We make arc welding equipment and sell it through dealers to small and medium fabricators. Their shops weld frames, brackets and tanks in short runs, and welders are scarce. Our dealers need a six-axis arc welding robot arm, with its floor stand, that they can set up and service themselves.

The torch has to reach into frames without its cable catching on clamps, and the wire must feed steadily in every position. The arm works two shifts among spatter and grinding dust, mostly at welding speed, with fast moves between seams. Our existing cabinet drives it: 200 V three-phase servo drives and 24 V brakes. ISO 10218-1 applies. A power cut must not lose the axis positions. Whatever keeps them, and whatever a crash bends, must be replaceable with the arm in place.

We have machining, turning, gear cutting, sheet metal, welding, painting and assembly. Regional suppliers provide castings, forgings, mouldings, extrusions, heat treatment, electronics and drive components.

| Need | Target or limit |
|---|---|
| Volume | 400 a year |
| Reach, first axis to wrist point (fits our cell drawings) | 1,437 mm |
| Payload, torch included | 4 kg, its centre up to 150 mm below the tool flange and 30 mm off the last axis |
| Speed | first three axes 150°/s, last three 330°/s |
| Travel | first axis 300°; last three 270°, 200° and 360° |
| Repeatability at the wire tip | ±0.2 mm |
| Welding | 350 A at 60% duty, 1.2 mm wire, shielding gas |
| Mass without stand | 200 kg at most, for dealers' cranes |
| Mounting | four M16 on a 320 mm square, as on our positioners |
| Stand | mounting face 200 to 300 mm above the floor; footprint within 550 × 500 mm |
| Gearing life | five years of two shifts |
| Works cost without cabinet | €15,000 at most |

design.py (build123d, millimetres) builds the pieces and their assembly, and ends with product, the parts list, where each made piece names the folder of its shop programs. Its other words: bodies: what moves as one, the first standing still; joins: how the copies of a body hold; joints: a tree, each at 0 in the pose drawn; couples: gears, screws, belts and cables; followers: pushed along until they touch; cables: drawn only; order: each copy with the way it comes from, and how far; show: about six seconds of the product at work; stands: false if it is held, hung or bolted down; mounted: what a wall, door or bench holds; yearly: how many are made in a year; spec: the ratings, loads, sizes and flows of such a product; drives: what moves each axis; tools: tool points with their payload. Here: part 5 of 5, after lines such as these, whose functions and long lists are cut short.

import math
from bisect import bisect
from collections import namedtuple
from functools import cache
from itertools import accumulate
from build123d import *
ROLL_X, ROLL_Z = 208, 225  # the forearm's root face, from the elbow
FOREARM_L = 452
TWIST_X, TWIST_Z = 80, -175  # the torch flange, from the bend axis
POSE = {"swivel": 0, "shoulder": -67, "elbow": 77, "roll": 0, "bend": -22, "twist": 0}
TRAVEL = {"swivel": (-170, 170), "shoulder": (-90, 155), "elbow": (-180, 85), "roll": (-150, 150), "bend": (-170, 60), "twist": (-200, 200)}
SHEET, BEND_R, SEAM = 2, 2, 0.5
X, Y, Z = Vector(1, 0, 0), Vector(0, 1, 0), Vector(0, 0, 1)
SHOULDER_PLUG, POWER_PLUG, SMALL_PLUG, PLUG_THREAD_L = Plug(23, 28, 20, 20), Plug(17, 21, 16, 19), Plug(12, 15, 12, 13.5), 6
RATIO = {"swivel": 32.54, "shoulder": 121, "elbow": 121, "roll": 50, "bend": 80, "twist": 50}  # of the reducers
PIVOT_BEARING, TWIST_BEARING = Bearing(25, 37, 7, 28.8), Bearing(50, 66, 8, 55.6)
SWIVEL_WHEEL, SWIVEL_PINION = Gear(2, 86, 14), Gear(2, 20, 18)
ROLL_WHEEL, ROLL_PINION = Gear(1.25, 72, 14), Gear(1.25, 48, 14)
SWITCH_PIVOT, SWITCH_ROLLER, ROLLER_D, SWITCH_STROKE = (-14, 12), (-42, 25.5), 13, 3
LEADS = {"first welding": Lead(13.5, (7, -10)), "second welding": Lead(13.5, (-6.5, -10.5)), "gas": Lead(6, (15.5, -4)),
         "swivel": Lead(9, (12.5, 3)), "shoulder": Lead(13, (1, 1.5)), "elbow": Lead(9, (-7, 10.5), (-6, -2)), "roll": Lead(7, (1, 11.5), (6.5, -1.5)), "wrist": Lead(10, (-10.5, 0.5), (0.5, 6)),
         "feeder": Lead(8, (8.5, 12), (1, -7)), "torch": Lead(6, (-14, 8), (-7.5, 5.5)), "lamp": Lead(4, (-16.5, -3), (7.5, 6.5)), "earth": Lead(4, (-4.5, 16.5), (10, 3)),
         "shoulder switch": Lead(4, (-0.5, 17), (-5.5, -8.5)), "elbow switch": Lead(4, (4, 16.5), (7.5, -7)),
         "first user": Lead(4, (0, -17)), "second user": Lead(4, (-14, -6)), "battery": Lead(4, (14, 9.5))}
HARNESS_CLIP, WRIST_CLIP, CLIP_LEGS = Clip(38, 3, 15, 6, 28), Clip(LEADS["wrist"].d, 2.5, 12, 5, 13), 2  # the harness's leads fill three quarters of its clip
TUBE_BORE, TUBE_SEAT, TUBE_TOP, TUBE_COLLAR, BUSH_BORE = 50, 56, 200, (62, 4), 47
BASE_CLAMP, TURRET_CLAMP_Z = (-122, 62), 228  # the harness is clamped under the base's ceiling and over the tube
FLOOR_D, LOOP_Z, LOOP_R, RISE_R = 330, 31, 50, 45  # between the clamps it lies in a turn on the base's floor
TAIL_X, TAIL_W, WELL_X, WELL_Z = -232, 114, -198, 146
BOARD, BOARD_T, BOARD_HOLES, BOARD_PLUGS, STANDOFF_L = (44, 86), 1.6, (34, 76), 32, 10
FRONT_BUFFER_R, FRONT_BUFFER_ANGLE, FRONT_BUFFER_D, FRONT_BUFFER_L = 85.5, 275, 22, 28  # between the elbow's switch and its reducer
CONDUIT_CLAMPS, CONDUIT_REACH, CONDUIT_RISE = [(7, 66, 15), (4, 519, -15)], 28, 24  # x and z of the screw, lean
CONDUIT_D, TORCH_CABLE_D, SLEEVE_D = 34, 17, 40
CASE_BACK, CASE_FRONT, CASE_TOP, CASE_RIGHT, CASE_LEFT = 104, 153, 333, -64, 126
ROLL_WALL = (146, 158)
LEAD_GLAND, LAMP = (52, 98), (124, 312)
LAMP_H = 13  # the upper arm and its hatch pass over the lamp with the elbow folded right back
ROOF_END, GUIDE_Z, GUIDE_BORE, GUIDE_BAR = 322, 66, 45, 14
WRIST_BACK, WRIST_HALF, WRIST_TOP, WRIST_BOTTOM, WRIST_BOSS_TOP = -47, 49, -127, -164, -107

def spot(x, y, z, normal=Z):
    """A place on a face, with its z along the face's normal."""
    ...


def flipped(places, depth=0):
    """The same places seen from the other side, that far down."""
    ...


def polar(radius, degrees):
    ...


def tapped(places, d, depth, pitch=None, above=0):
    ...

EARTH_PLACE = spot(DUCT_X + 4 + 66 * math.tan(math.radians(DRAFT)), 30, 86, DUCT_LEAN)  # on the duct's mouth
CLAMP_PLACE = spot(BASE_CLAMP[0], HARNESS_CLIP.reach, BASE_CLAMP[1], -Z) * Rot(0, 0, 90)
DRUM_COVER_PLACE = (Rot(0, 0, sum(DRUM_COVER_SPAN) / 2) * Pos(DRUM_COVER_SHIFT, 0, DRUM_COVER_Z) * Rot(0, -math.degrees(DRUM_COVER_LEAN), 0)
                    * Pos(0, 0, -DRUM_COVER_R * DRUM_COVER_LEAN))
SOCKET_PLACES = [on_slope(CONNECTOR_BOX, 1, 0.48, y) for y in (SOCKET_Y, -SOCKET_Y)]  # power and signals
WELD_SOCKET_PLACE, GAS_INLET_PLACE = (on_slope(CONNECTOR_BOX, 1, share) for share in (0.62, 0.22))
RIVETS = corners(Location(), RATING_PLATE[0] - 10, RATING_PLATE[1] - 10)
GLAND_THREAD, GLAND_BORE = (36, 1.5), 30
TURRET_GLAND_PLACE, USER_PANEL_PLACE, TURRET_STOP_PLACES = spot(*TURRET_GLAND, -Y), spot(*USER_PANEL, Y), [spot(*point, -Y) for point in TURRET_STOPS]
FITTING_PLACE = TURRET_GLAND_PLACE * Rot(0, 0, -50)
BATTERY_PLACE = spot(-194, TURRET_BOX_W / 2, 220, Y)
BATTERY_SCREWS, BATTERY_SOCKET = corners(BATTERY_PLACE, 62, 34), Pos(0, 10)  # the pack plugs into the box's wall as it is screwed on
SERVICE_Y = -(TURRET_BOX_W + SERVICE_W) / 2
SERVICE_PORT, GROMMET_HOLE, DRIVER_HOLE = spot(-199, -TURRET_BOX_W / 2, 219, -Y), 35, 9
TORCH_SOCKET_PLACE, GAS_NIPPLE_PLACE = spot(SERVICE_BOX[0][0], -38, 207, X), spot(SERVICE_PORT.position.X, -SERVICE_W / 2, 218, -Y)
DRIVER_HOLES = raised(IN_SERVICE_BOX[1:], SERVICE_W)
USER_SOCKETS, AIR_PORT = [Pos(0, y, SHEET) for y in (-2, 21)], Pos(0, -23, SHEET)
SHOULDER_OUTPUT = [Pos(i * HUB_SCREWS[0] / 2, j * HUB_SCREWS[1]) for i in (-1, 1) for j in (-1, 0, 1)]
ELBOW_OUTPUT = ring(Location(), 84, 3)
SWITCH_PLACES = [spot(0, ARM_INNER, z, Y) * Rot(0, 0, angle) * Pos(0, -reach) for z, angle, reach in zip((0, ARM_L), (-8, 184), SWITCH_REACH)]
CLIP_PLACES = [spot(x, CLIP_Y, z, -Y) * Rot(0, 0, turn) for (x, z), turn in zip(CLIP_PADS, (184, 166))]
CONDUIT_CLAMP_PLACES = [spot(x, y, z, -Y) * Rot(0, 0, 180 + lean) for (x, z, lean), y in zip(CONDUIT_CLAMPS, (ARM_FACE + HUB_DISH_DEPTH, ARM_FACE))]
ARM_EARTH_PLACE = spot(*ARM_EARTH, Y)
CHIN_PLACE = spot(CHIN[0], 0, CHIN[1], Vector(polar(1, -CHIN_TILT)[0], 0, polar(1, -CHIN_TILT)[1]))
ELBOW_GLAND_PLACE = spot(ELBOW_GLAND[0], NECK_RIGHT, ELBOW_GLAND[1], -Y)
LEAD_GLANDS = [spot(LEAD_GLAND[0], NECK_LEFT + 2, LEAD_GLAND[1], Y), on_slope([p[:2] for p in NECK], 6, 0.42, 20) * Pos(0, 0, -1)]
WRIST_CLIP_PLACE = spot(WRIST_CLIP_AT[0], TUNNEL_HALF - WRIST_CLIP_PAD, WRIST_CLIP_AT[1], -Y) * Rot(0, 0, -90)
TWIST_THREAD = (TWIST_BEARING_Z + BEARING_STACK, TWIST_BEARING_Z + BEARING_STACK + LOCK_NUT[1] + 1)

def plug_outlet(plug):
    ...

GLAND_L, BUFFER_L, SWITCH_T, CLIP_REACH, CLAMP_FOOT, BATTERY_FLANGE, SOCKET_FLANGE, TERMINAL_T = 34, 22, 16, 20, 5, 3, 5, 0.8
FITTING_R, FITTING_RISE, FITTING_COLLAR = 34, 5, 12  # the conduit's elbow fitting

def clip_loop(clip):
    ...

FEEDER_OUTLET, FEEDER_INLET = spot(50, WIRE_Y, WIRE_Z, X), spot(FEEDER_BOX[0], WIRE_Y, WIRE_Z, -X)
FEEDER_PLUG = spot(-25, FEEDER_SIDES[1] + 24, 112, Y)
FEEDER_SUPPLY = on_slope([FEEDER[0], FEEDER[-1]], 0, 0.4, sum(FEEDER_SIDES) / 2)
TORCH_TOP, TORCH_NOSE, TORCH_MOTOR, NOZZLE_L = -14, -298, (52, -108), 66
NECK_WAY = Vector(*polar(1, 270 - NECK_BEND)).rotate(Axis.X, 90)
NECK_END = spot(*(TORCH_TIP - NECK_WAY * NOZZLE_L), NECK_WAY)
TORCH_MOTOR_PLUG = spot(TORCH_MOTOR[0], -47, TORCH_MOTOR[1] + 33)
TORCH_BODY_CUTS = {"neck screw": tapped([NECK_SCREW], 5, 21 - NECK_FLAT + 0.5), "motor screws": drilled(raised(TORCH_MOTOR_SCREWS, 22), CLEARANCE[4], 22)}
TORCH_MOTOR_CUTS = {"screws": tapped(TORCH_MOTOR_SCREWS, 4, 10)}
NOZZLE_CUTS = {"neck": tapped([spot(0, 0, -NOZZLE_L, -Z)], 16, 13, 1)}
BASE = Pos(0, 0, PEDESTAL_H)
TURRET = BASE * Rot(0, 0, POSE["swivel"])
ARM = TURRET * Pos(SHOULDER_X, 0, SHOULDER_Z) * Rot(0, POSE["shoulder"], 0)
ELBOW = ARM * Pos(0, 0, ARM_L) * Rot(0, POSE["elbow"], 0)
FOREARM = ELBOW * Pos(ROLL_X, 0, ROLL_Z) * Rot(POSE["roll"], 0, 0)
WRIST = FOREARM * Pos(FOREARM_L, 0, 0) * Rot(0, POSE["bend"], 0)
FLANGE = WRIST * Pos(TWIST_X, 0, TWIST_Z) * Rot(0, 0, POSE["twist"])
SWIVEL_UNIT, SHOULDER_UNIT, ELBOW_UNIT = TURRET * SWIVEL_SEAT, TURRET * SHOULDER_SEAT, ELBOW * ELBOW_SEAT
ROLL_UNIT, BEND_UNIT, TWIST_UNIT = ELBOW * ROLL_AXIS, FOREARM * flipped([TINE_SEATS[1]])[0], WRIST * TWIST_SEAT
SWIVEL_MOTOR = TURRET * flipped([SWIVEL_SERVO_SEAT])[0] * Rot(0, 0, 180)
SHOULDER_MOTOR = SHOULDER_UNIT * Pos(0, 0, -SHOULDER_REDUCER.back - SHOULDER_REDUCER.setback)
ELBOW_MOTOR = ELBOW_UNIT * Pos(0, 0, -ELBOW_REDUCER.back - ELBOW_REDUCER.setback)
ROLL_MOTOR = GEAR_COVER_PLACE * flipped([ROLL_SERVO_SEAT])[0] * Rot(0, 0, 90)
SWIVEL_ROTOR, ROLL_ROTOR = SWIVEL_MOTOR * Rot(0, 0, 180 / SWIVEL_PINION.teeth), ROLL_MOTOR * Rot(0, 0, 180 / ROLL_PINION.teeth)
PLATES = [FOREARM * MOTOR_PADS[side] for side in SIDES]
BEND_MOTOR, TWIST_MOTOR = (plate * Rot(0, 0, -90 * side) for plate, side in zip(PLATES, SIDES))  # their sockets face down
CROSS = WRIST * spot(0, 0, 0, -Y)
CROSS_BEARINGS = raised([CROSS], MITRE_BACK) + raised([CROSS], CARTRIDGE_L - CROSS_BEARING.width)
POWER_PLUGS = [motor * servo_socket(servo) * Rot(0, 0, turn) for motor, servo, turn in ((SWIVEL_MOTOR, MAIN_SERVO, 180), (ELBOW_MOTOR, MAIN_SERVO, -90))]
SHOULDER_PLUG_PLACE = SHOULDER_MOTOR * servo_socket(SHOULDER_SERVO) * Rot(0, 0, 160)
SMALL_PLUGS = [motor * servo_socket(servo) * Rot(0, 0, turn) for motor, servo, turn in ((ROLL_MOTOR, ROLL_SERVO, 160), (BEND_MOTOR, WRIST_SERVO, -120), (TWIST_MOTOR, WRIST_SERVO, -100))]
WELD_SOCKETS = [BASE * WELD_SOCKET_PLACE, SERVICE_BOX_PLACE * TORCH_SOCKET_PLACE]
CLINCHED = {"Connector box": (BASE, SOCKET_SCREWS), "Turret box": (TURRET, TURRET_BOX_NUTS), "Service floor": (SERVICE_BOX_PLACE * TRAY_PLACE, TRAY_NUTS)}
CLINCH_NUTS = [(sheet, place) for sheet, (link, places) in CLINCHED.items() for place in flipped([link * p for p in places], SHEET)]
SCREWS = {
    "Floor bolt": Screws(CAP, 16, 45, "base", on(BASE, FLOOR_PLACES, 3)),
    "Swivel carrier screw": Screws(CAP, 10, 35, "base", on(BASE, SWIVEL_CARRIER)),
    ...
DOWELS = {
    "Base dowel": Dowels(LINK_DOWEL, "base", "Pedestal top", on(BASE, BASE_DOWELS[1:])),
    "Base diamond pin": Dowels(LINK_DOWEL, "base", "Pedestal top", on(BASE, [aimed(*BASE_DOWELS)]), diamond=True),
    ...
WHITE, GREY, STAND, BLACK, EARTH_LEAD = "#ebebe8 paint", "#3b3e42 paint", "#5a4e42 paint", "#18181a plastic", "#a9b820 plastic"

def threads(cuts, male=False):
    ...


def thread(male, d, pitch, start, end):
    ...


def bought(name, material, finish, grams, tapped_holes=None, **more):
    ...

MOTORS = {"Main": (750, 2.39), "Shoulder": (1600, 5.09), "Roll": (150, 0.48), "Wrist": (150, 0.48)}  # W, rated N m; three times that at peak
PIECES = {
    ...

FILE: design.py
    "Elbow front buffer": bought(f"stop pin M12, class 10.9, with collar and buffer sleeve {FRONT_BUFFER_D} x {FRONT_BUFFER_L}", "steel", "black rubber", 60, thread(True, 12, 1.75, 0, -18)),  # and this one at 86 degrees
    "Conduit gland": bought("conduit gland M36 x 1.5, for a conduit of 34", "aluminium", "nickel", 85, thread(True, *GLAND_THREAD, 0, -9)),
    "Conduit elbow": bought("swivelling conduit elbow M36 x 1.5, 90 degrees, for a conduit of 34", "PA6", BLACK, 60, thread(True, *GLAND_THREAD, 0, -9)),
    "Gas nipple": bought("self-closing bulkhead coupling M12 x 1, for shielding gas", "brass", "brass", 22, thread(True, 12, 1, 0, -SHEET - 10)),
    **dict.fromkeys(("Gas nipple nut", "Air plug nut", "Battery socket nut"), bought("bulkhead nut M12 x 1", "brass", "brass", 3, thread(False, 12, 1, -SHEET, -SHEET - 3))),
    "Lead gland": bought("multiple cable gland M25 x 1.5, polyamide, clear bore 18", "PA6", "white plastic", 16, thread(True, 25, 1.5, 0, -7)),
    "Grease nipple": bought("cone-head lubricating nipple M6", "steel", "zinc steel", 3, thread(True, 6, 1, 0, -5)),
    "Inspection plug": bought("flat-collar inspection plug M30 x 1.5", "steel", WHITE, 68, thread(True, 30, 1.5, 0, -8)),
    "Servo lamp": bought(f"low signal lamp, amber LED 24 V 0.5 W, M16, {LAMP_H} high", "PC", "#c9a227 plastic", 22, thread(True, 16, 1.5, 0, -9)),
    **{name: bought("enclosed position switch 24 V 2 A with roller lever", "zinc", BLACK, grams) for name, grams in (("Home switch", 85), ("Home switch lever", 15))},
    "Conduit clip": bought("P-clip 17, for M5", "steel", "zinc steel", 10),
    **{f"Torch {part}": bought("push-pull welding torch body 350 A, insulated, with cable swivel, shock sensor and drive rolls", material, finish, grams, threads(cuts))
       for part, material, finish, grams, cuts in (("mount", "aluminium", "black paint", 350, {}), ("body", "PA6-GF30", BLACK, 1150, TORCH_BODY_CUTS))},
    "Torch motor": bought("wire drive gear motor 24 V 30 W, with plug and lead", "aluminium", "#8d8a86 paint", 550, threads(TORCH_MOTOR_CUTS)),
    "Torch neck": bought("torch neck 350 A, bent 32 degrees, with a keyed spigot", "copper", "#26211e plastic", 220, threads({"end": tapped(flipped([NECK_END]), 16, 12, 1)}, male=True)),
    "Torch nozzle": bought("gas nozzle with contact tip for wire of 1.2", "copper", "#3a2f29 paint", 130, threads(NOZZLE_CUTS))}
PIECES["Twist shaft"]["threads"] = thread(True, TWIST_BEARING.bore, 1.5, TWIST_THREAD[1], TWIST_THREAD[0] - 1)
COUNTS = {**{name: len(s.places) for name, s in (SCREWS | DOWELS).items()}, "Pedestal side": 2, "Pedestal end": 2, "Anchor stud": 4, "Anchor washer": 4, "Anchor nut": 4, "Floor washer": 4,
          "Standoff": 4, "User socket": 2, "User socket nut": 2, "Home switch": 2, "Home switch lever": 2, "Conduit clip": 2, "Lead gland": 2, "Motor plate": 2,
          "Shoulder buffer": 2, "Conduit clamp": 2, "Tube bush": 2, "Plate rivet": len(RIVETS), "Blanking plug": len(DRIVER_HOLES),
          "Shoulder hub washer": len(SHOULDER_OUTPUT), "Elbow hub washer": len(ELBOW_OUTPUT),
          **{f"{name} bearing {part}": 2 for name in ("Cross", "Twist") for part in ("outer", "inner")}}


def copies(names):
    """The copies in a list such as 'Base, Mitre gear-2'; a name without a number means all of its copies."""
    return [copy for name in names.split(", ") for copy in ([name] if name[-1].isdigit() or name[0] == "@" else [f"{name}-{k + 1}" for k in range(COUNTS.get(name, 1))])]


def numbered(name, first, last):
    return ", ".join(f"{name}-{k}" for k in range(first, last + 1))


def clinched(sheet):
    """The clinch nuts in a sheet, by name."""
    return {f"Clinch nut-{k}": place for k, (owner, place) in enumerate(CLINCH_NUTS, 1) if owner == sheet}


def housing(motor, k=1):
    return ", ".join(f"{motor} motor {part}-{k}" for part in ("stator", "brake", "encoder"))


BODIES = {
    "base": "Base, Swivel reducer output, Cable tube",
    "turret": f"Turret, Swivel reducer case, Tube seal, {housing('Main')}, Standoff, Battery board, Turret box, Motor hood, Battery case, User panel, User socket, User socket nut, "
              f"Lifting eye, Shoulder buffer, Conduit elbow, Service box, Welding socket-2, Welding socket nut-2, Gas nipple-2, Gas nipple nut-2, Grease nipple-1, Shoulder seal, Shoulder reducer case, {housing('Shoulder')}, "
              f"Service floor, Blanking plug, Grommet, {', '.join(clinched('Turret box') | clinched('Service floor'))}, {numbered('Grease plug', 1, 2)}, {numbered('Dog sleeve', 1, 2)}, "
              "Air plug, Air plug nut, Battery socket, Battery socket nut, Swivel pointer, Harness clamp-2, Motor plug-1, Shoulder motor plug",
    "swivel centre gear": "Swivel reducer input, Swivel wheel", "swivel rotor": "Main motor rotor-1, Main motor key-1, Swivel pinion, Pinion washer-1",
    "shoulder rotor": "Shoulder motor rotor, Shoulder motor key, Shoulder reducer input",
    "upper arm": "Upper arm, Shoulder reducer output, Elbow reducer output, Arm hatch, Home switch, Elbow buffer, Elbow front buffer, Conduit clip, Conduit clamp, Earth terminal-2, "
                 "Shoulder hub washer, Elbow hub washer, Grease plug-3, Grease plug-4",
    "shoulder switch": "Home switch lever-1", "elbow switch": "Home switch lever-2",
    "elbow housing": f"Elbow housing, Elbow seal, Elbow reducer case, {housing('Main', 2)}, Roll reducer case, Roll gear cover, {housing('Roll')}, Guard tube, Inspection plug, Chin hatch, "
                     "Junction cover, Lead gland, Servo lamp, Conduit gland, Grease nipple-2, Grease plug-5, Grease plug-7, Grease plug-9, Dog sleeve-3, Roll seal, Wire feeder, Motor plug-2, Small motor plug-1",
    "elbow rotor": "Main motor rotor-2, Main motor key-2, Elbow reducer input",
    "roll input": "Roll reducer input, Roll wheel", "roll rotor": "Roll motor rotor, Roll motor key, Roll pinion, Pinion washer-2",
    "forearm": f"Forearm, Roll reducer output, Left forearm cover, Right forearm cover, Motor plate, {housing('Wrist')}, {housing('Wrist', 2)}, Bend belt, Twist belt, Bend reducer case, Pivot cap, Pivot bearing outer, "
               "Small motor plug-2, Small motor plug-3, Wrist lead clip",
    "bend input": "Bend reducer input, Small pulley-4", "bend rotor": "Wrist motor rotor-1, Small pulley-1", "twist rotor": "Wrist motor rotor-2, Small pulley-2",
    "wrist": "Wrist body, Bend reducer output, Bevel cartridge, Pivot bearing inner, Cross bearing outer, Upright bearing outer, Twist reducer case, Twist bearing outer, Outer spacer, "
             "Bearing retainer, Bearing sleeve, Wrist cover, Twist seal, Grease nipple-3, Grease plug-6, Grease plug-8",
    "cross shaft": "Cross shaft, Cross bearing inner, Mitre gear-1, Small pulley-3", "upright shaft": "Upright shaft, Upright bearing inner, Mitre shim, Mitre gear-2, Twist reducer input",
    "twist pinion": "Twist reducer output, Twist pinion",
    "torch": "Twist shaft, Twist bearing inner, Inner spacer, Lock nut, Torch holder, Torch mount, Torch body, Torch motor, Torch neck, Torch nozzle"}


def at(place, *point):
    return list((place * Pos(*point or (0, 0, 0))).position)


def way(place, direction=Z):
    return list((place * Pos(direction)).position - place.position)


def hinge(name, parent, child, place, axis=Z):
    joint = {"name": name, "type": "hinge", "on": parent, "moves": child, "at": at(place), "axis": way(place, axis)}
    return {**joint, "range": [limit - POSE[name] for limit in TRAVEL[name]]} if name in TRAVEL else joint


def couple(follows, drive, between, ratio=None, **more):
    return {"follows": follows, "drive": drive, "between": copies(between), **({"ratio": ratio} if ratio else {}), **more}


def servo_drive(joint, motor, k, ratio, efficiency, bears, speed, **more):
    """What the motor gives through its gearing, or what the reducer bears, lasting and at peak, if that is less."""
    torque = MOTORS[motor][1] * ratio * efficiency
    return {"joint": joint, "by": copies(f"{motor} motor stator-{k}, {motor} motor rotor-{k}"), "rated": round(min(torque, bears[0]), 1), "peak": round(min(3 * torque, bears[1])),
            "speed": speed, "brake": True, **more}


def put(names, place=None, direction=Z, travel=80):
    return {"put": copies(names), **({"from": way(place, direction), "travel": travel} if place is not None else {})}


def one_way_each(places, travel):
    """One step for each direction in which these copies go in."""
    steps = {}
    for copy, place in places:
        steps.setdefault(tuple(round(v, 3) + 0 for v in way(place)), {"put": [], "from": way(place), "travel": travel})["put"].append(copy)
    return list(steps.values())


def drive_in(name, first=0, last=None):
    return one_way_each(list(zip(copies(name), SCREWS[name].places))[first:last], SCREWS[name].length + 2)


def press_in(name):
    return put(name, DOWELS[name].places[0], Z, DOWELS[name].size[1])


def clinch(sheet):
    return one_way_each(clinched(sheet).items(), 4)


def plug_in(name, k):
    return put(f"{name}-{k}", (POWER_PLUGS if name == "Motor plug" else SMALL_PLUGS)[k - 1], Z, PLUG_THREAD_L + 1)


def aside(name, steps, place, direction=Z, travel=120):
    """A group that is built on the bench and then put in."""
    return [{"group": name, "steps": steps}, put("@" + name, place, direction, travel)]


def unit(name):
    return f"{name} reducer case, {name} reducer output, {name} reducer input"


def motor(name, k=1):
    return f"{housing(name, k)}, {name} motor rotor-{k}"


def bearing(name, k=1):
    return f"{name} bearing outer-{k}, {name} bearing inner-{k}"


def through_the_scoop(name, direction):
    return {**put(name), "path": [way(FOREARM, move) for move in (30 * direction, 140 * X, -90 * Z)]}


def wrist_drive(k, name, driven, screw):
    """The belt is laid round its two loose pulleys, and all three slide on to the shafts together. Then the motor's plate is drawn back in its slots and tightened."""
    plate = PLATES[k - 1]
    return [*aside(f"{name.lower()} motor", [put(motor("Wrist", k)), put(f"Motor plate-{k}", plate, Z, 30), *drive_in("Wrist motor screw", 4 * k - 4, 4 * k)], plate),
            *aside(f"{name.lower()} belt", [put(f"Small pulley-{k}, Small pulley-{driven}"), {**put(f"{name} belt"), "in_place": "wound"}], plate, Z, 30),
            *drive_in(f"{name} motor set screw"), *drive_in(screw), *drive_in("Motor plate screw", 4 * k - 4, 4 * k),
            through_the_scoop(f"Small motor plug-{k + 1}", -Z)]


TURRET_STEPS = [
    put("Turret"), put("Tube seal", SWIVEL_UNIT),
    *aside("swivel reducer", [put(unit("Swivel")), put("Swivel wheel", TURRET, Z, 20), *drive_in("Swivel wheel screw")], SWIVEL_UNIT), *drive_in("Swivel case screw"),
    put("Dog sleeve-1", SWIVEL_UNIT, Z, 25), *drive_in("Turret dog screw", 0, 1), put("Swivel pointer", SWIVEL_UNIT, Z, 10), *drive_in("Pointer screw")]
BASE_STEPS = [put("Base"), press_in("Swivel dowel"), *aside("turret", TURRET_STEPS, BASE), *drive_in("Swivel carrier screw"),
              *aside("cable tube", [put("Cable tube"), put("Tube bush-1", BASE, -Z, 15), put("Tube bush-2", BASE, Z, 15)], BASE, -Z, 215),
              put("Stop pin", BASE, Y, 40), *drive_in("Stop screw"), put("Drum cover", BASE * DRUM_COVER_PLACE, X, 15), *drive_in("Drum cover screw")]
ELBOW_STEPS = [
    put("Elbow housing"), put("Elbow seal", ELBOW_UNIT, Z, 45), put(unit("Elbow"), ELBOW_UNIT), *drive_in("Elbow case screw"),
    *aside("elbow motor", [put(motor("Main", 2)), put("Main motor key-2", ELBOW_MOTOR, X, 10)], ELBOW_MOTOR, -Z), *drive_in("Elbow motor screw"),
    put("Conduit gland", ELBOW, -Y, 15), put("Lead gland-1", ELBOW, Y, 15), put("Lead gland-2", ELBOW * LEAD_GLANDS[1], Z, 15),
    put("Servo lamp", ELBOW, -Y, 15), put("Grease nipple-2, Grease plug-9", ELBOW, -Y, 10), put("Inspection plug", ELBOW, X, 15),
    put("Grease plug-5", ELBOW, -Z, 10), put("Grease plug-7", ELBOW, Y, 10), put("Dog sleeve-3", ELBOW, -Y, 25), *drive_in("Elbow dog screw"),
    press_in("Gear cover dowel"), press_in("Gear cover diamond pin"), plug_in("Motor plug", 2)]
WRIST_STEPS = [
    put("Wrist body"), press_in("Bend dowel"),
    *aside("upright drive", [put("Bearing sleeve"), put(bearing("Upright"), WRIST, Z, 12), put("Upright shaft", WRIST, -Z, 115), put("Mitre shim", WRIST, Z, 15), put("Mitre gear-2", WRIST, Z, 20),
                             *drive_in("Upright gear set screw")], WRIST, -Z, 170), *drive_in("Sleeve screw"), put(unit("Twist"), WRIST, -Z, 55), *drive_in("Twist case screw"),
    *[put(names, WRIST, -Z, 60) for names in (bearing("Twist"), "Outer spacer", "Inner spacer", bearing("Twist", 2), "Bearing retainer")], *drive_in("Retainer screw"),
    put("Twist shaft", WRIST, -Z), put("Lock nut", WRIST, Z, 15), put("Twist pinion", WRIST, -Z, 30), *drive_in("Twist pinion screw"), press_in("Wrist cover dowel"), press_in("Wrist cover diamond pin"),
    *aside("wrist cover", [put("Wrist cover"), put("Twist seal", WRIST, -Z, 12)], WRIST, -Z, 30), *drive_in("Wrist cover screw"), put("Grease nipple-3", WRIST, -Y, 10),
    put("Grease plug-6", WRIST, Y, 10), put("Grease plug-8", WRIST, Z, 10), *drive_in("Boss screw")]
FOREARM_STEPS = [
    put("Forearm"), *aside("wrist", WRIST_STEPS, FOREARM, -Z, 130), put(unit("Bend"), FOREARM, Y, 40),
    *drive_in("Bend case screw"), *drive_in("Bend hub screw"),
    *aside("cross drive", [put("Bevel cartridge"), put(bearing("Cross"), CROSS, -Z, 12), put(bearing("Cross", 2), CROSS, Z, 12), put("Cross shaft", CROSS, Z, 55),
                           put("Mitre gear-1", CROSS, -Z, 20), *drive_in("Cross gear set screw")], CROSS), *drive_in("Cartridge screw"),
    *aside("pivot", [put("Pivot cap"), put(bearing("Pivot"), CROSS, -Z, 15)], CROSS, Z, 50), *drive_in("Pivot cap screw"),
    *wrist_drive(1, "Bend", 4, "Bend input set screw"), *wrist_drive(2, "Twist", 3, "Cross pulley set screw"),
    through_the_scoop("Wrist lead clip", -Y), *drive_in("Wrist clip screw"),
    put("Left forearm cover", FOREARM, Y, 30), put("Right forearm cover", FOREARM, -Y, 30), *drive_in("Forearm cover screw"),
    *drive_in("Flange screw"), press_in("Roll dowel"), put(unit("Roll"), FOREARM, -X, 20), *drive_in("Root screw")]
ROBOT_STEPS = [
    *BASE_STEPS, put("Harness clamp-2", TURRET, -X, 60), *drive_in("Turret clamp screw"),  # this screw is drawn up once the harness lies in the clamp

    *aside("swivel motor", [put(motor("Main")), put("Main motor key-1", SWIVEL_ROTOR, X, 10), put("Swivel pinion", SWIVEL_ROTOR, Z, 40), put("Pinion washer-1", SWIVEL_ROTOR, Z, 10),
                            *drive_in("Swivel pinion screw")], TURRET, Z, 220), *drive_in("Swivel motor screw"), plug_in("Motor plug", 1),
    put("Standoff", TURRET, Z, 70), put("Battery board", TURRET), *drive_in("Board screw"),
    *aside("user panel", [put("User panel"), put("User socket, Air plug", TURRET, Y, 20), put("User socket nut, Air plug nut", TURRET, -Y, 14)], TURRET, Y, 30), *drive_in("User panel screw"), *drive_in("Apron screw"),
    put("Lifting eye", TURRET, Z, 25), put("Shoulder buffer", TURRET, -Y, 25), put("Conduit elbow", TURRET, -Y, 15), put("Grease nipple-1", TURRET, Y, 12),
    put("Grease plug-1, Dog sleeve-2", TURRET, -Y, 25), *drive_in("Turret dog screw", 1), put("Grease plug-2", TURRET, X, 10),
    put("Shoulder seal", SHOULDER_UNIT, Z, 50), put(unit("Shoulder"), SHOULDER_UNIT), *drive_in("Shoulder case screw"),
    *aside("shoulder motor", [put(motor("Shoulder")), put("Shoulder motor key", SHOULDER_MOTOR, X, 10)], SHOULDER_MOTOR, -Z, 190), *drive_in("Shoulder motor screw"),
    put("Shoulder motor plug", SHOULDER_PLUG_PLACE, Z, PLUG_THREAD_L + 1),
    *aside("upper arm", [put("Upper arm"), press_in("Hub dowel"), put("Earth terminal-2", ARM, Y, 30), *drive_in("Arm earth screw"),
                         put("Arm hatch, Home switch, Home switch lever, Elbow buffer, Elbow front buffer", ARM, Y, 20), *drive_in("Arm hatch screw"), *drive_in("Switch screw"),
                         put("Conduit clip, Grease plug-3, Grease plug-4", ARM, -Y, 25), *drive_in("Clip screw")], ARM, -Y, 60),
    put("Shoulder hub washer", ARM, -Y, 25), *drive_in("Shoulder hub screw"),
    *aside("elbow", ELBOW_STEPS, ARM, Y, 60), put("Elbow hub washer", ARM, -Y, 15), *drive_in("Elbow hub screw"), *drive_in("Small hub screw"),
    put("Conduit clamp", ARM, -Y, 55), *drive_in("Conduit clamp screw"),
    *aside("forearm", FOREARM_STEPS, ELBOW, X), *drive_in("Roll case screw"), put("Roll wheel", ELBOW, -X, 40), *drive_in("Roll wheel screw"),
    *aside("roll motor", [put(motor("Roll")), put("Roll gear cover", ROLL_MOTOR, Z, 45), put("Roll seal", ELBOW, -X, 12), *drive_in("Roll motor screw"), put("Roll motor key", ROLL_ROTOR, X, 10),
                          put("Roll pinion", ROLL_ROTOR, Z, 35), put("Pinion washer-2", ROLL_ROTOR, Z, 10), *drive_in("Roll pinion screw")], ELBOW, -X, 60), *drive_in("Gear cover screw"),
    put("Guard tube", ELBOW, -X, 140), *drive_in("Guard tube screw"), put("Chin hatch", ELBOW * CHIN_PLACE, Z, 10), *drive_in("Chin hatch screw"),
    plug_in("Small motor plug", 1), put("Junction cover", ELBOW, -X, 30), *drive_in("Junction screw"), put("Wire feeder", ELBOW, Z, 100), *drive_in("Feeder screw"),
    *aside("torch holder", [put("Torch holder"), press_in("Torch dowel")], FLANGE, -Z, 15), *drive_in("Holder screw"), put("Torch mount, Torch body", FLANGE, -Z, 45), *drive_in("Torch set screw"),
    put("Torch motor", FLANGE, -Y, 70), *drive_in("Torch motor screw"), put("Torch neck", FLANGE, -Z, 25), *drive_in("Neck set screw"), put("Torch nozzle", FLANGE, NECK_WAY, 20),
    # With all leads drawn in, the harness is clamped and its rooms are closed.
    put("Harness clamp-1", BASE, -Z, 70), *drive_in("Harness clamp screw"),
    put("Base floor", BASE, -Z, 20), *drive_in("Base floor screw"), put("Earth terminal-1", BASE, -X, 20), *drive_in("Earth screw"),
    *aside("connector box", [put("Connector box"), put("Connector floor", BASE, -Z, 10), *clinch("Connector box"), put("Rating plate", BASE, Y, 10), put("Plate rivet", BASE, Y, 10),
                             put("Harness socket, Signal socket, Welding socket-1, Gas nipple-1", WELD_SOCKETS[0], Z, 20), *drive_in("Socket screw"),
                             put("Welding socket nut-1, Gas nipple nut-1", WELD_SOCKETS[0], -Z, 14)], BASE, -X, 70), *drive_in("Connector box screw"),
    *aside("turret box", [put("Turret box"), *clinch("Turret box"), put("Battery socket", TURRET, Y, 20), put("Battery socket nut", TURRET, -Y, 14)], TURRET, -X, 230), *drive_in("Turret box screw"),
    put("Motor hood", TURRET, Z, 170), *drive_in("Hood screw"),
    *aside("service box", [put("Service box"), put("Welding socket-2", TURRET, X, 20), put("Welding socket nut-2", TURRET, -X, 14),
                           put("Gas nipple-2", TURRET, -Y, 20), put("Gas nipple nut-2", TURRET, Y, 14)], TURRET, -Y, 30), *drive_in("Tail screw"), *drive_in("Service box screw"), put("Grommet", TURRET, -Y, 12),
    *aside("service floor", [put("Service floor"), *clinch("Service floor")], TURRET, -Z, 20), *drive_in("Service floor screw"), put("Blanking plug", TURRET, -Y, 6),
    put("Battery case", TURRET, Y, 15), *drive_in("Battery screw")]
ORDER = [
    put("Pedestal foot"), put("Pedestal end", BASE), put("Pedestal side-1", BASE), put("Pedestal side-2", BASE), put("Pedestal top", BASE),
    put("Anchor stud", BASE, Z, 25), put("Anchor washer", BASE, Z, 60), put("Anchor nut", BASE, Z, 60),
    press_in("Base dowel"), press_in("Base diamond pin"), *aside("robot", ROBOT_STEPS, BASE),
    *[{**put(numbered(name, first, first + 1)), "path": [way(BASE, move) for move in (50 * Z, 150 * side * Y)]} for name in ("Floor washer", "Floor bolt") for first, side in ((1, -1), (3, 1))]]

PRESSED = ["Cable tube, Base", "Tube seal, Turret", "Shoulder seal, Turret", "Elbow seal, Elbow housing", "Roll seal, Roll gear cover", "Twist seal, Wrist cover",
           "Pivot bearing outer, Pivot cap", "Pivot bearing inner, Bevel cartridge", "Upright bearing outer, Bearing sleeve", "Upright bearing inner, Upright shaft",
           "Main motor key-1, Main motor rotor-1", "Main motor key-2, Main motor rotor-2", "Shoulder motor key, Shoulder motor rotor", "Roll motor key, Roll motor rotor",  # keys are tight by their tolerances only
           *[f"{nut}, {sheet}" for sheet in CLINCHED for nut in clinched(sheet)],  # clinched before the powder coat
           *[f"{pin}, {pins.seat}" for name, pins in DOWELS.items() for pin in copies(name)],
           *[f"{ring_name}-{k}, {seat}" for k in (1, 2) for ring_name, seat in (("Cross bearing outer", "Bevel cartridge"), ("Cross bearing inner", "Cross shaft"),
                                                                             ("Twist bearing outer", "Wrist body"), ("Twist bearing inner", "Twist shaft"), ("Tube bush", "Cable tube"))]]
WELDED = [[web, flat] for web in copies("Pedestal side, Pedestal end") for flat in copies("Pedestal foot, Pedestal top")] + [copies("Connector floor, Connector box")]  # MAG fillet welds
SWITCHES = ((1, "shoulder"), (2, "elbow"))

LINKS = {"base": BASE, "turret": TURRET, "upper arm": ARM, "elbow housing": ELBOW, "forearm": FOREARM, "wrist": WRIST, "torch": FLANGE}


def route(link, *points):
    """Points of a cable's way in a link's own coordinates: (x, y, z, direction), or a place whose z is the direction."""
    places = [LINKS[link] * (point if isinstance(point, Location) else spot(*point[:3], Vector(point[3]).normalized())) for point in points]
    return [(link, place.position, Vector(way(place))) for place in places]


def abreast(points, left, up):
    """The same way for a neighbour in the bundle."""
    moved, side, last = [], Y, points[0][2]
    side = (side - last * side.dot(last)).normalized()
    for link, position, heading in points:
        side, last = side - (last + heading) * (side.dot(heading) / (1 + last.dot(heading))), heading
        moved.append((link, position + side * left + heading.cross(side) * up, heading))
    return moved


def curving(link, start, heading, toward, radius, degrees):
    """Points along an arc that leaves its start with that heading and bends toward a direction."""
    centre = Vector(start) + toward * radius
    return route(link, *[(*(centre + (heading * sin - toward * cos) * radius), heading * cos + toward * sin) for cos, sin in (polar(1, angle) for angle in range(0, degrees + 1, 30))])


def cable(d, points, finish="black rubber"):
    return {"d": d, "finish": finish, "through": [[link, list(position), list(heading)] for link, position, heading in points]}


def into(place, depth=0):
    return flipped([place], depth)[0]


# Electrics. The drives, contactors and the two-channel stop circuit are in the cabinet; everything ends at the base's sockets.
#   Power socket: 200 V three-phase from six servo drives. Shoulder 1600 W, 30 A peak: three poles of 40 A, cores of 2.5 mm2 and a plug of 30 A.
#   Swivel and elbow 750 W, 13 A peak: poles of 16 A, cores of 1 mm2 and plugs of 20 A. Roll, bend and twist 150 W, 4 A peak: cores of 0.5 mm2 and plugs of 6 A.
#   Signal socket, 72 of its 75 poles: 24 V 3 A for six spring brakes of 0.3 to 0.8 A, the lamp, two home switches and two user sockets; 5 V 1 A and a data pair for each encoder.
#   Its feeder lead, from the welding source's feed control: 24 V 4.2 A for the feeder's motor on 4 poles, 5 V and two tracks for its encoder on 4, and 24 V for its gas valve on 2.
#   Its torch lead: 24 V 1.3 A from the same control for the torch's motor on 2 poles, and the shock sensor's contact, which opens the stop circuit, on 2. A short lead joins torch and motor.
#   A stop opens the contactors and drops the brakes. 3.6 V from the battery pack, through its socket and the battery board, keeps the encoders' turn counts.
#   Each motor's cable holds its phases, earth, brake pair and screened encoder pairs, and ends in a keyed plug; the wrist's two share one as far as the clip in the forearm.
#   The leads are drawn in from their plugs toward the base, where their crimped contacts go into the sockets' inserts last.
#   Welding current, 350 A at 60%, in two cores of 50 mm2 (17 W a metre in the bundle): base socket, service box, feeder, torch; it returns by the work lead.
#   Gas goes the same way; the coupling on the service box is for a flow meter. Wire enters at the feeder's back, and runs from there along the roll axis to the torch.
#   Earth goes from the power socket to screws of their own on the bare metal of base and upper arm, and by each motor's cable to the link that carries it.
THROUGH_BASE = (route("base", (*(CLAMP_PLACE * clip_loop(HARNESS_CLIP)).position, X), (-50, 42, LOOP_Z + 3, (1, 1, -0.1))) + curving("base", (2 * LOOP_R - 80, 88, LOOP_Z), X, -Y, 80, 90)
                + curving("base", (2 * LOOP_R, -RISE_R, LOOP_Z), -Y, -X, LOOP_R, 150) + curving("base", (0, -RISE_R, LOOP_Z), Y, Z, RISE_R, 90)
                + route("base", (0, 0, TUBE_TOP - 10, Z)) + route("turret", (0, 0, TURRET_CLAMP_Z + HARNESS_CLIP.width / 2, Z)))  # the 740 between the clamps take up the swivel's twist
FITTING_OUTLET = FITTING_PLACE * spot(0, FITTING_R, FITTING_RISE + FITTING_R, Y)
CLAMPED = route("upper arm", *[place * spot(CONDUIT_REACH, 0, CONDUIT_RISE, -Y) for place in CONDUIT_CLAMP_PLACES])
# Between their clamps both conduits are longer than their joints need in any pose.
LOWER_LOOP = (route("turret", FITTING_OUTLET * Pos(0, 0, FITTING_COLLAR), (187, -175, 298, (0.7, 0.1, 0.7)), (207, -160, 360, (-0.2, 0.3, 0.95)), (163, -143, 407, (-0.9, 0.15, 0.35)))
              + CLAMPED[:1] + route("upper arm", (-42, -138, 150, (-0.2, 0.05, 1))))
UPPER_LOOP = (route("upper arm", (-50, -138, 440, (0.2, -0.05, 1))) + CLAMPED[1:]
              + route("elbow housing", (-14, -170, 34, (-0.15, -0.45, 0.9)), (25, -203, 112, (0.85, -0.05, 0.55)), (113, -171, 128, (0.7, 0.7, -0.15)),
                      into(ELBOW_GLAND_PLACE, -GLAND_L)))
INTO_THE_ARM = route("turret", (38, 0, 282, (1, -0.05, 0.5)), (92, -24, 268, (0.4, -0.65, -0.65)), TURRET_GLAND_PLACE * Pos(0, 0, -46), FITTING_PLACE * Pos(0, 0, FITTING_RISE),
                     FITTING_PLACE * Pos(0, FITTING_R, FITTING_RISE) * Rot(-45, 0, 0) * Pos(0, -FITTING_R), FITTING_OUTLET) + LOWER_LOOP
UP_THE_ARM = INTO_THE_ARM + route("upper arm", (-56, -134, 295, Z)) + UPPER_LOOP + route("elbow housing", into(ELBOW_GLAND_PLACE, 6), (108, -8, 112, (-1, 0.1, -0.1)))
SIDE_GLAND, BACK_GLAND = (route("elbow housing", place * Pos(0, 0, -9), place * Pos(0, 0, 28)) for place in LEAD_GLANDS)
THROUGH_ROLL = route("elbow housing", (CASE_BACK - 10, 0, ROLL_Z, X)) + route("forearm", (12, 0, 0, X))
CLIPS = route("upper arm", *[place * spot(CLIP_REACH, 0, 1, -Y) for place in CLIP_PLACES])
# The torch cable is 975 long, where the bend axis at +60 degrees needs 956. Its slack hangs under the arch, and slides through the guide and the sleeve as the wrist bends
UNDER_THE_ARCH = route("forearm", (140, 0, -35, (1, 0, -0.42)), (228, 0, -64, (1, 0, 0)), (272, 0, -48, (1, 0, 0.9)), (300, 0, 0, (0.38, 0, 1)))
OVER_WRIST = (route("forearm", (ROOF_END + 18, 0, GUIDE_Z - 2, (1, 0, 0.9)), (FOREARM_L - 30, 0, 84, (1, 0, -0.15)))
              + route("wrist", (78, 0, 12, (0.3, 0, -1)), (TWIST_X, 0, WRIST_BOSS_TOP + 4, -Z)))
TO_THE_TORCH = UNDER_THE_ARCH + OVER_WRIST + route("torch", (0, 0, TORCH_TOP, -Z))
TORCH_SOCKET_BACK = Pos(0, SERVICE_Y) * TORCH_SOCKET_PLACE * Pos(0, 0, -SHEET - 10)
TO_SERVICE_BOX = (route("turret", (-90, 50, 252, (-0.8, 0, -0.55))) + curving("turret", (SERVICE_PORT.position.X + 56, 50, 231), -X, -Y, 56, 90)
                  + route("turret", SERVICE_PORT, (-208, -89, 214, (-0.5, -0.85, -0.2))) + curving("turret", TORCH_SOCKET_BACK.position + Vector(-42, 42, 0), -Y, X, 42, 90))


def plugged(link, place, plug):
    """Where a lead enters a motor's plug."""
    return route(link, LINKS[link].inverse() * into(place * plug_outlet(plug)))


def shifted(points, *step):
    return [(link, position + Vector(way(LINKS[link], Vector(*step))), heading) for link, position, heading in points]


def bundled(name, arm=UP_THE_ARM):
    """A lead's way from the base's clamp through the swivel, and up the arm if it goes there."""
    lead = LEADS[name]
    return abreast(THROUGH_BASE, *lead.swivel) + (abreast(arm, *lead.arm) if lead.arm else [])


def over_the_clamp(name):
    """A lead's turn from the swivel's axis toward the back, left of the motor."""
    return curving("turret", (TURRET.inverse() * Pos(bundled(name)[-1][1])).position, Z, Vector(*polar(1, 142)), 44, 90)[1:]


def from_socket(socket, name):
    """A lead's way from its socket to the base's clamp."""
    left, up = LEADS[name].swivel
    return route("base", into(socket, SHEET + 10), (socket.position.X + 60, (socket.position.Y * 3 + left) / 4, 36 + 0.7 * up, (1, -socket.position.Y / 120, 0))) + bundled(name)[:1]


def harness(name, rest, socket=SOCKET_PLACES[1], finish="black rubber", arm=UP_THE_ARM):
    return cable(LEADS[name].d, from_socket(socket, name)[:-1] + bundled(name, arm) + rest, finish)


# A bight behind the roll axis leaves the wrist's lead 500 free between gland and clip, for the roll's twist.
WRIST_LEAD = (abreast(BACK_GLAND, 0, 3.5) + route("elbow housing", (-54, 28, 204, (-0.3, 0, 1)), (-8, 26, 260, (1, 0, 0.2))) + abreast(THROUGH_ROLL, 11, 5)
              + route("forearm", *[WRIST_CLIP_PLACE * clip_loop(WRIST_CLIP) * Pos(0, 0, end * WRIST_CLIP.width) for end in (-0.5, 1)]))
MOTOR_LEADS = {  # the way from the bundle to the plug, and the size of the power cores' tail
    "swivel": (plugged("turret", POWER_PLUGS[0], POWER_PLUG), 6),
    "shoulder": (route("turret", (28, 20, 318, (0.5, 0.4, 1)), (70, 58, 370, (0.55, 0.6, 0.6))) + plugged("turret", SHOULDER_PLUG_PLACE, SHOULDER_PLUG), 9),
    "elbow": (shifted(SIDE_GLAND, 0, 0, -4.5) + route("elbow housing", (-20, 116, 88, (-1, 0.2, -0.15))) + plugged("elbow housing", POWER_PLUGS[1], POWER_PLUG), 6),
    "roll": (shifted(SIDE_GLAND, 4.5, 0, 3) + route("elbow housing", (48, 104, 136, (-0.3, 0, 1))) + plugged("elbow housing", SMALL_PLUGS[0], SMALL_PLUG), 5),
    "wrist": (WRIST_LEAD, 6)}
CABLES = [
    *[cable(LEADS[name].d, bundled(name) + rest) for name, (rest, _) in MOTOR_LEADS.items()],
    cable(6, WRIST_LEAD[-1:] + route("forearm", (150, 8, 24, (0, -1, 0.2))) + plugged("forearm", SMALL_PLUGS[1], SMALL_PLUG)),
    cable(6, WRIST_LEAD[-1:] + plugged("forearm", SMALL_PLUGS[2], SMALL_PLUG)),
    *[cable(d, from_socket(socket, name)) for name, (_, tail) in MOTOR_LEADS.items() for socket, d in zip(SOCKET_PLACES, (tail, 5))],  # at the base's clamp each parts into its power and its signal cores
    harness("feeder", shifted(SIDE_GLAND, -3.5, 0, 3) + route("elbow housing", (12, 100, 108, (-1, 0, 0.1)), into(FEEDER_PLUG))),
    harness("torch", abreast(BACK_GLAND, 3.5, -4.5) + route("elbow housing", (-34, 16, 196, (-0.2, 0, 1)), (6, 14, 232, X)) + abreast(THROUGH_ROLL, 10, -7) + abreast(TO_THE_TORCH, 12, 0)),
    cable(4, route("torch", (31, 0, -54, X), (52, -22, -52, (0.3, -1, 0)), into(TORCH_MOTOR_PLUG))),
    harness("lamp", abreast(BACK_GLAND, -3.5, -5)
            + route("elbow housing", (8, 36, 176, (0.4, 0.2, 1)), (82, 36, 266, (0.15, -0.3, 1)), (80, -42, 306, (-0.1, -1, 0.2)), (LAMP[0] - 16, CASE_RIGHT - 4, LAMP[1], X))),
    *[harness(f"{name} switch", route("upper arm", place * Pos(0, 0, -14), place), arm=UP_THE_ARM[:len(INTO_THE_ARM) + more]) for (_, name), more, place in zip(SWITCHES, (-1, 1), SWITCH_PLACES)],
    *[harness(name, route("turret", (16, 50, 270, (0.1, 1, 0)), USER_PANEL_PLACE * socket * Pos(0, 0, -SHEET - 10))) for name, socket in zip(("first user", "second user"), USER_SOCKETS)],
    harness("battery", route("turret", (-30, -36, 266, (-0.6, -0.8, 0)), (-70, -50, 244, (-1, 0, -0.3)), (-150, -50, 212, (-1, 0, -0.2)), (WELL_X, -BOARD_PLUGS, 166, -Z))),
    cable(4, route("turret", into(BATTERY_PLACE * BATTERY_SOCKET, SHEET + 10), (WELL_X, BOARD_PLUGS, 192, -Z), (WELL_X, BOARD_PLUGS, 166, -Z)), "red rubber"),
    *[harness(name, over_the_clamp(name) + shifted(TO_SERVICE_BOX, 0, 0, rise), WELD_SOCKET_PLACE) for name, rise in (("first welding", 6.8), ("second welding", -6.8))],
    harness("gas", route("turret", (-44, 38, 258, (-0.7, 0.65, -0.1))) + shifted(TO_SERVICE_BOX[:4], 0, 0, -17) + shifted(TO_SERVICE_BOX[5:6], 10.5, 0, 0)
            + route("turret", (-202, -132, 207, (-0.1, -1, 0)), TORCH_SOCKET_BACK), GAS_INLET_PLACE, "blue plastic"),
    cable(6, route("turret", Pos(0, SERVICE_Y) * into(GAS_NIPPLE_PLACE, SHEET + 10), (-186, -128, 232, (0.2, 1, 0)), (-182, -102, 208, (0, 0, -1)), (-200, -130, 186, (-0.3, -1, 0.2)), TORCH_SOCKET_BACK), "blue plastic"),
    cable(4, route("base", into(SOCKET_PLACES[0] * Pos(0, -12), 10), (-208, 36, 42, (0.8, -0.4, 0)), EARTH_PLACE * spot(0, 20, 3, -Y)), EARTH_LEAD),
    harness("earth", route("upper arm", ARM_EARTH_PLACE * spot(0, 20, 3, -Y)), SOCKET_PLACES[0], EARTH_LEAD, INTO_THE_ARM),
    cable(CONDUIT_D, LOWER_LOOP), cable(CONDUIT_D, UPPER_LOOP),
    cable(TORCH_CABLE_D, route("turret", Pos(0, SERVICE_Y) * TORCH_SOCKET_PLACE * Pos(0, 0, 30), (60, -222, 190, (1, -0.35, 0)), (170, -266, 272, (0, -0.05, 1)), (70, -215, 360, (-1, 0.5, 0.05)))
          + CLIPS[:1] + route("upper arm", (-143, -146, 325, (0.08, 0, 1))) + CLIPS[1:] + route("upper arm", (-170, -140, 660, (-0.4, 0.03, 1)), (-215, -105, 800, (0, 0.35, 1)))
          + route("elbow housing", (-165, -36, 274, (1, 0.25, 0.15)), into(FEEDER_SUPPLY))),
    cable(TORCH_CABLE_D, route("elbow housing", FEEDER_OUTLET) + abreast(THROUGH_ROLL, -5, -6) + TO_THE_TORCH),
    cable(SLEEVE_D, OVER_WRIST, "#7d7068 rubber"),
    cable(3, curving("wrist", (TWIST_X + 1, -SLEEVE_D / 2 - 1, WRIST_BOSS_TOP + 20), X, Y, SLEEVE_D / 2 + 1, 360))]  # the cord that ties the sleeve

product = {
    "name": "Six-axis arc welding robot with through-arm torch cable, on a pedestal",
    "yearly": 400,
    "pieces": PIECES,
    "bodies": {body: copies(names) + [copy for name, s in (SCREWS | DOWELS).items() if s.body == body for copy in copies(name)] for body, names in BODIES.items()},
    "joins": [[*copies(pair), "press"] for pair in PRESSED] + [[*pair, "weld"] for pair in WELDED],
    "joints": [
        hinge("swivel", "base", "turret", SWIVEL_UNIT, -Z), hinge("shoulder", "turret", "upper arm", SHOULDER_UNIT, -Z), hinge("elbow", "upper arm", "elbow housing", ELBOW_UNIT, -Z),
        hinge("roll", "elbow housing", "forearm", FOREARM, X), hinge("bend", "forearm", "wrist", WRIST, Y), hinge("twist", "wrist", "torch", FLANGE),
        hinge("swivel centre gear", "turret", "swivel centre gear", SWIVEL_UNIT, -Z), hinge("swivel rotor", "turret", "swivel rotor", SWIVEL_MOTOR, -Z),
        hinge("shoulder rotor", "turret", "shoulder rotor", SHOULDER_MOTOR, -Z), hinge("elbow rotor", "elbow housing", "elbow rotor", ELBOW_MOTOR, -Z),
        hinge("roll input", "elbow housing", "roll input", ROLL_UNIT * Pos(0, 0, ROLL_WALL[1])), hinge("roll rotor", "elbow housing", "roll rotor", ROLL_MOTOR),
        hinge("bend input", "forearm", "bend input", BEND_UNIT, -Z), hinge("bend rotor", "forearm", "bend rotor", BEND_MOTOR),
        hinge("twist pinion", "wrist", "twist pinion", TWIST_UNIT, -Z), hinge("upright shaft", "wrist", "upright shaft", TWIST_UNIT, -Z),
        hinge("cross shaft", "wrist", "cross shaft", CROSS_BEARINGS[0]), hinge("twist rotor", "forearm", "twist rotor", TWIST_MOTOR),
        *[{**hinge(f"{name} switch", "upper arm", f"{name} switch", ARM * SWITCH_PLACES[k - 1] * Pos(*SWITCH_PIVOT, SWITCH_T / 2)), "range": [0, 12]} for k, name in SWITCHES]],
    "couples": [
        couple("swivel centre gear", "swivel", "Swivel reducer input, Swivel reducer output", RATIO["swivel"], unit=True),
        couple("swivel rotor", "swivel centre gear", "Swivel pinion, Swivel wheel", -SWIVEL_WHEEL.teeth / SWIVEL_PINION.teeth),
        couple("shoulder rotor", "shoulder", "Shoulder reducer input, Shoulder reducer output", RATIO["shoulder"], unit=True),
        couple("elbow rotor", "elbow", "Elbow reducer input, Elbow reducer output", -RATIO["elbow"], unit=True),
        couple("roll input", "roll", "Roll reducer input, Roll reducer output", -RATIO["roll"], unit=True),
        couple("roll rotor", "roll input", "Roll pinion, Roll wheel", -ROLL_WHEEL.teeth / ROLL_PINION.teeth),
        couple("bend input", "bend", "Bend reducer input, Bend reducer output", -RATIO["bend"], unit=True),
        couple("bend rotor", "bend input", "Small pulley-1, Small pulley-4", belt="Bend belt-1"),
        couple("twist pinion", "twist", "Twist pinion, Twist shaft", -1),
        couple("upright shaft", "twist pinion", "Twist reducer input, Twist reducer output", -RATIO["twist"], unit=True),
        couple("cross shaft", "upright shaft", "Mitre gear-1, Mitre gear-2", 1),
        couple("twist rotor", "cross shaft", "Small pulley-2, Small pulley-3", belt="Twist belt-1")],  # the bend turns this motor too, by its own angle
    "followers": [{"joint": f"{name} switch", "between": copies(f"Home switch lever-{k}, Dog sleeve-{k + 1}"), "toward": -1} for k, name in SWITCHES],  # at 28 and 85 degrees
    # The lasting torques hold at standstill and at welding speed; at full speed the reducers' lower figures set their life.
    "drives": [servo_drive("swivel", "Main", 1, RATIO["swivel"] * SWIVEL_WHEEL.teeth / SWIVEL_PINION.teeth, 0.8, (490, 1225), 170),
               servo_drive("shoulder", "Shoulder", 1, RATIO["shoulder"], 0.8, (572, 1029), 190), servo_drive("elbow", "Main", 2, RATIO["elbow"], 0.8, (231, 412), 190),
               servo_drive("roll", "Roll", 1, RATIO["roll"] * ROLL_WHEEL.teeth / ROLL_PINION.teeth, 0.75, (35, 47), 370),
               servo_drive("bend", "Wrist", 1, RATIO["bend"], 0.75, (24, 51), 375),
               servo_drive("twist", "Wrist", 2, RATIO["twist"], 0.65, (5.4, 18), 600, **{"with": "bend"})],
    "tools": [{"on": "Twist shaft-1", "at": at(FLANGE), "payload_kg": 4}],
    "cables": CABLES,
    "order": ORDER,
    "show": [
        {"move": {"swivel": -35, "shoulder": 72, "elbow": -67, "bend": 10, "twist": -100}, "seconds": 1.5},
        {"move": {"swivel": -30, "shoulder": 97, "elbow": -62, "roll": 25, "bend": -15, "twist": -110}, "seconds": 0.8},
        {"move": {"swivel": 30, "shoulder": 97, "elbow": -62, "roll": -25, "bend": -15, "twist": 110}, "seconds": 2.2, "steady": True},
        {"move": {"swivel": 35, "shoulder": 72, "elbow": -80, "roll": -70, "bend": -40, "twist": 150}, "seconds": 0.8},
        {"move": {name: 0 for name in TRAVEL}, "seconds": 1.5}],
    "stands": False, "mounted": copies("Pedestal foot, Anchor stud"),
    "spec": {"grams": 171000 + 66000 + 2700,  # the robot, with an estimate for the pedestal and the torch
             "mates": [["Base-1", "holes 320"]]}}
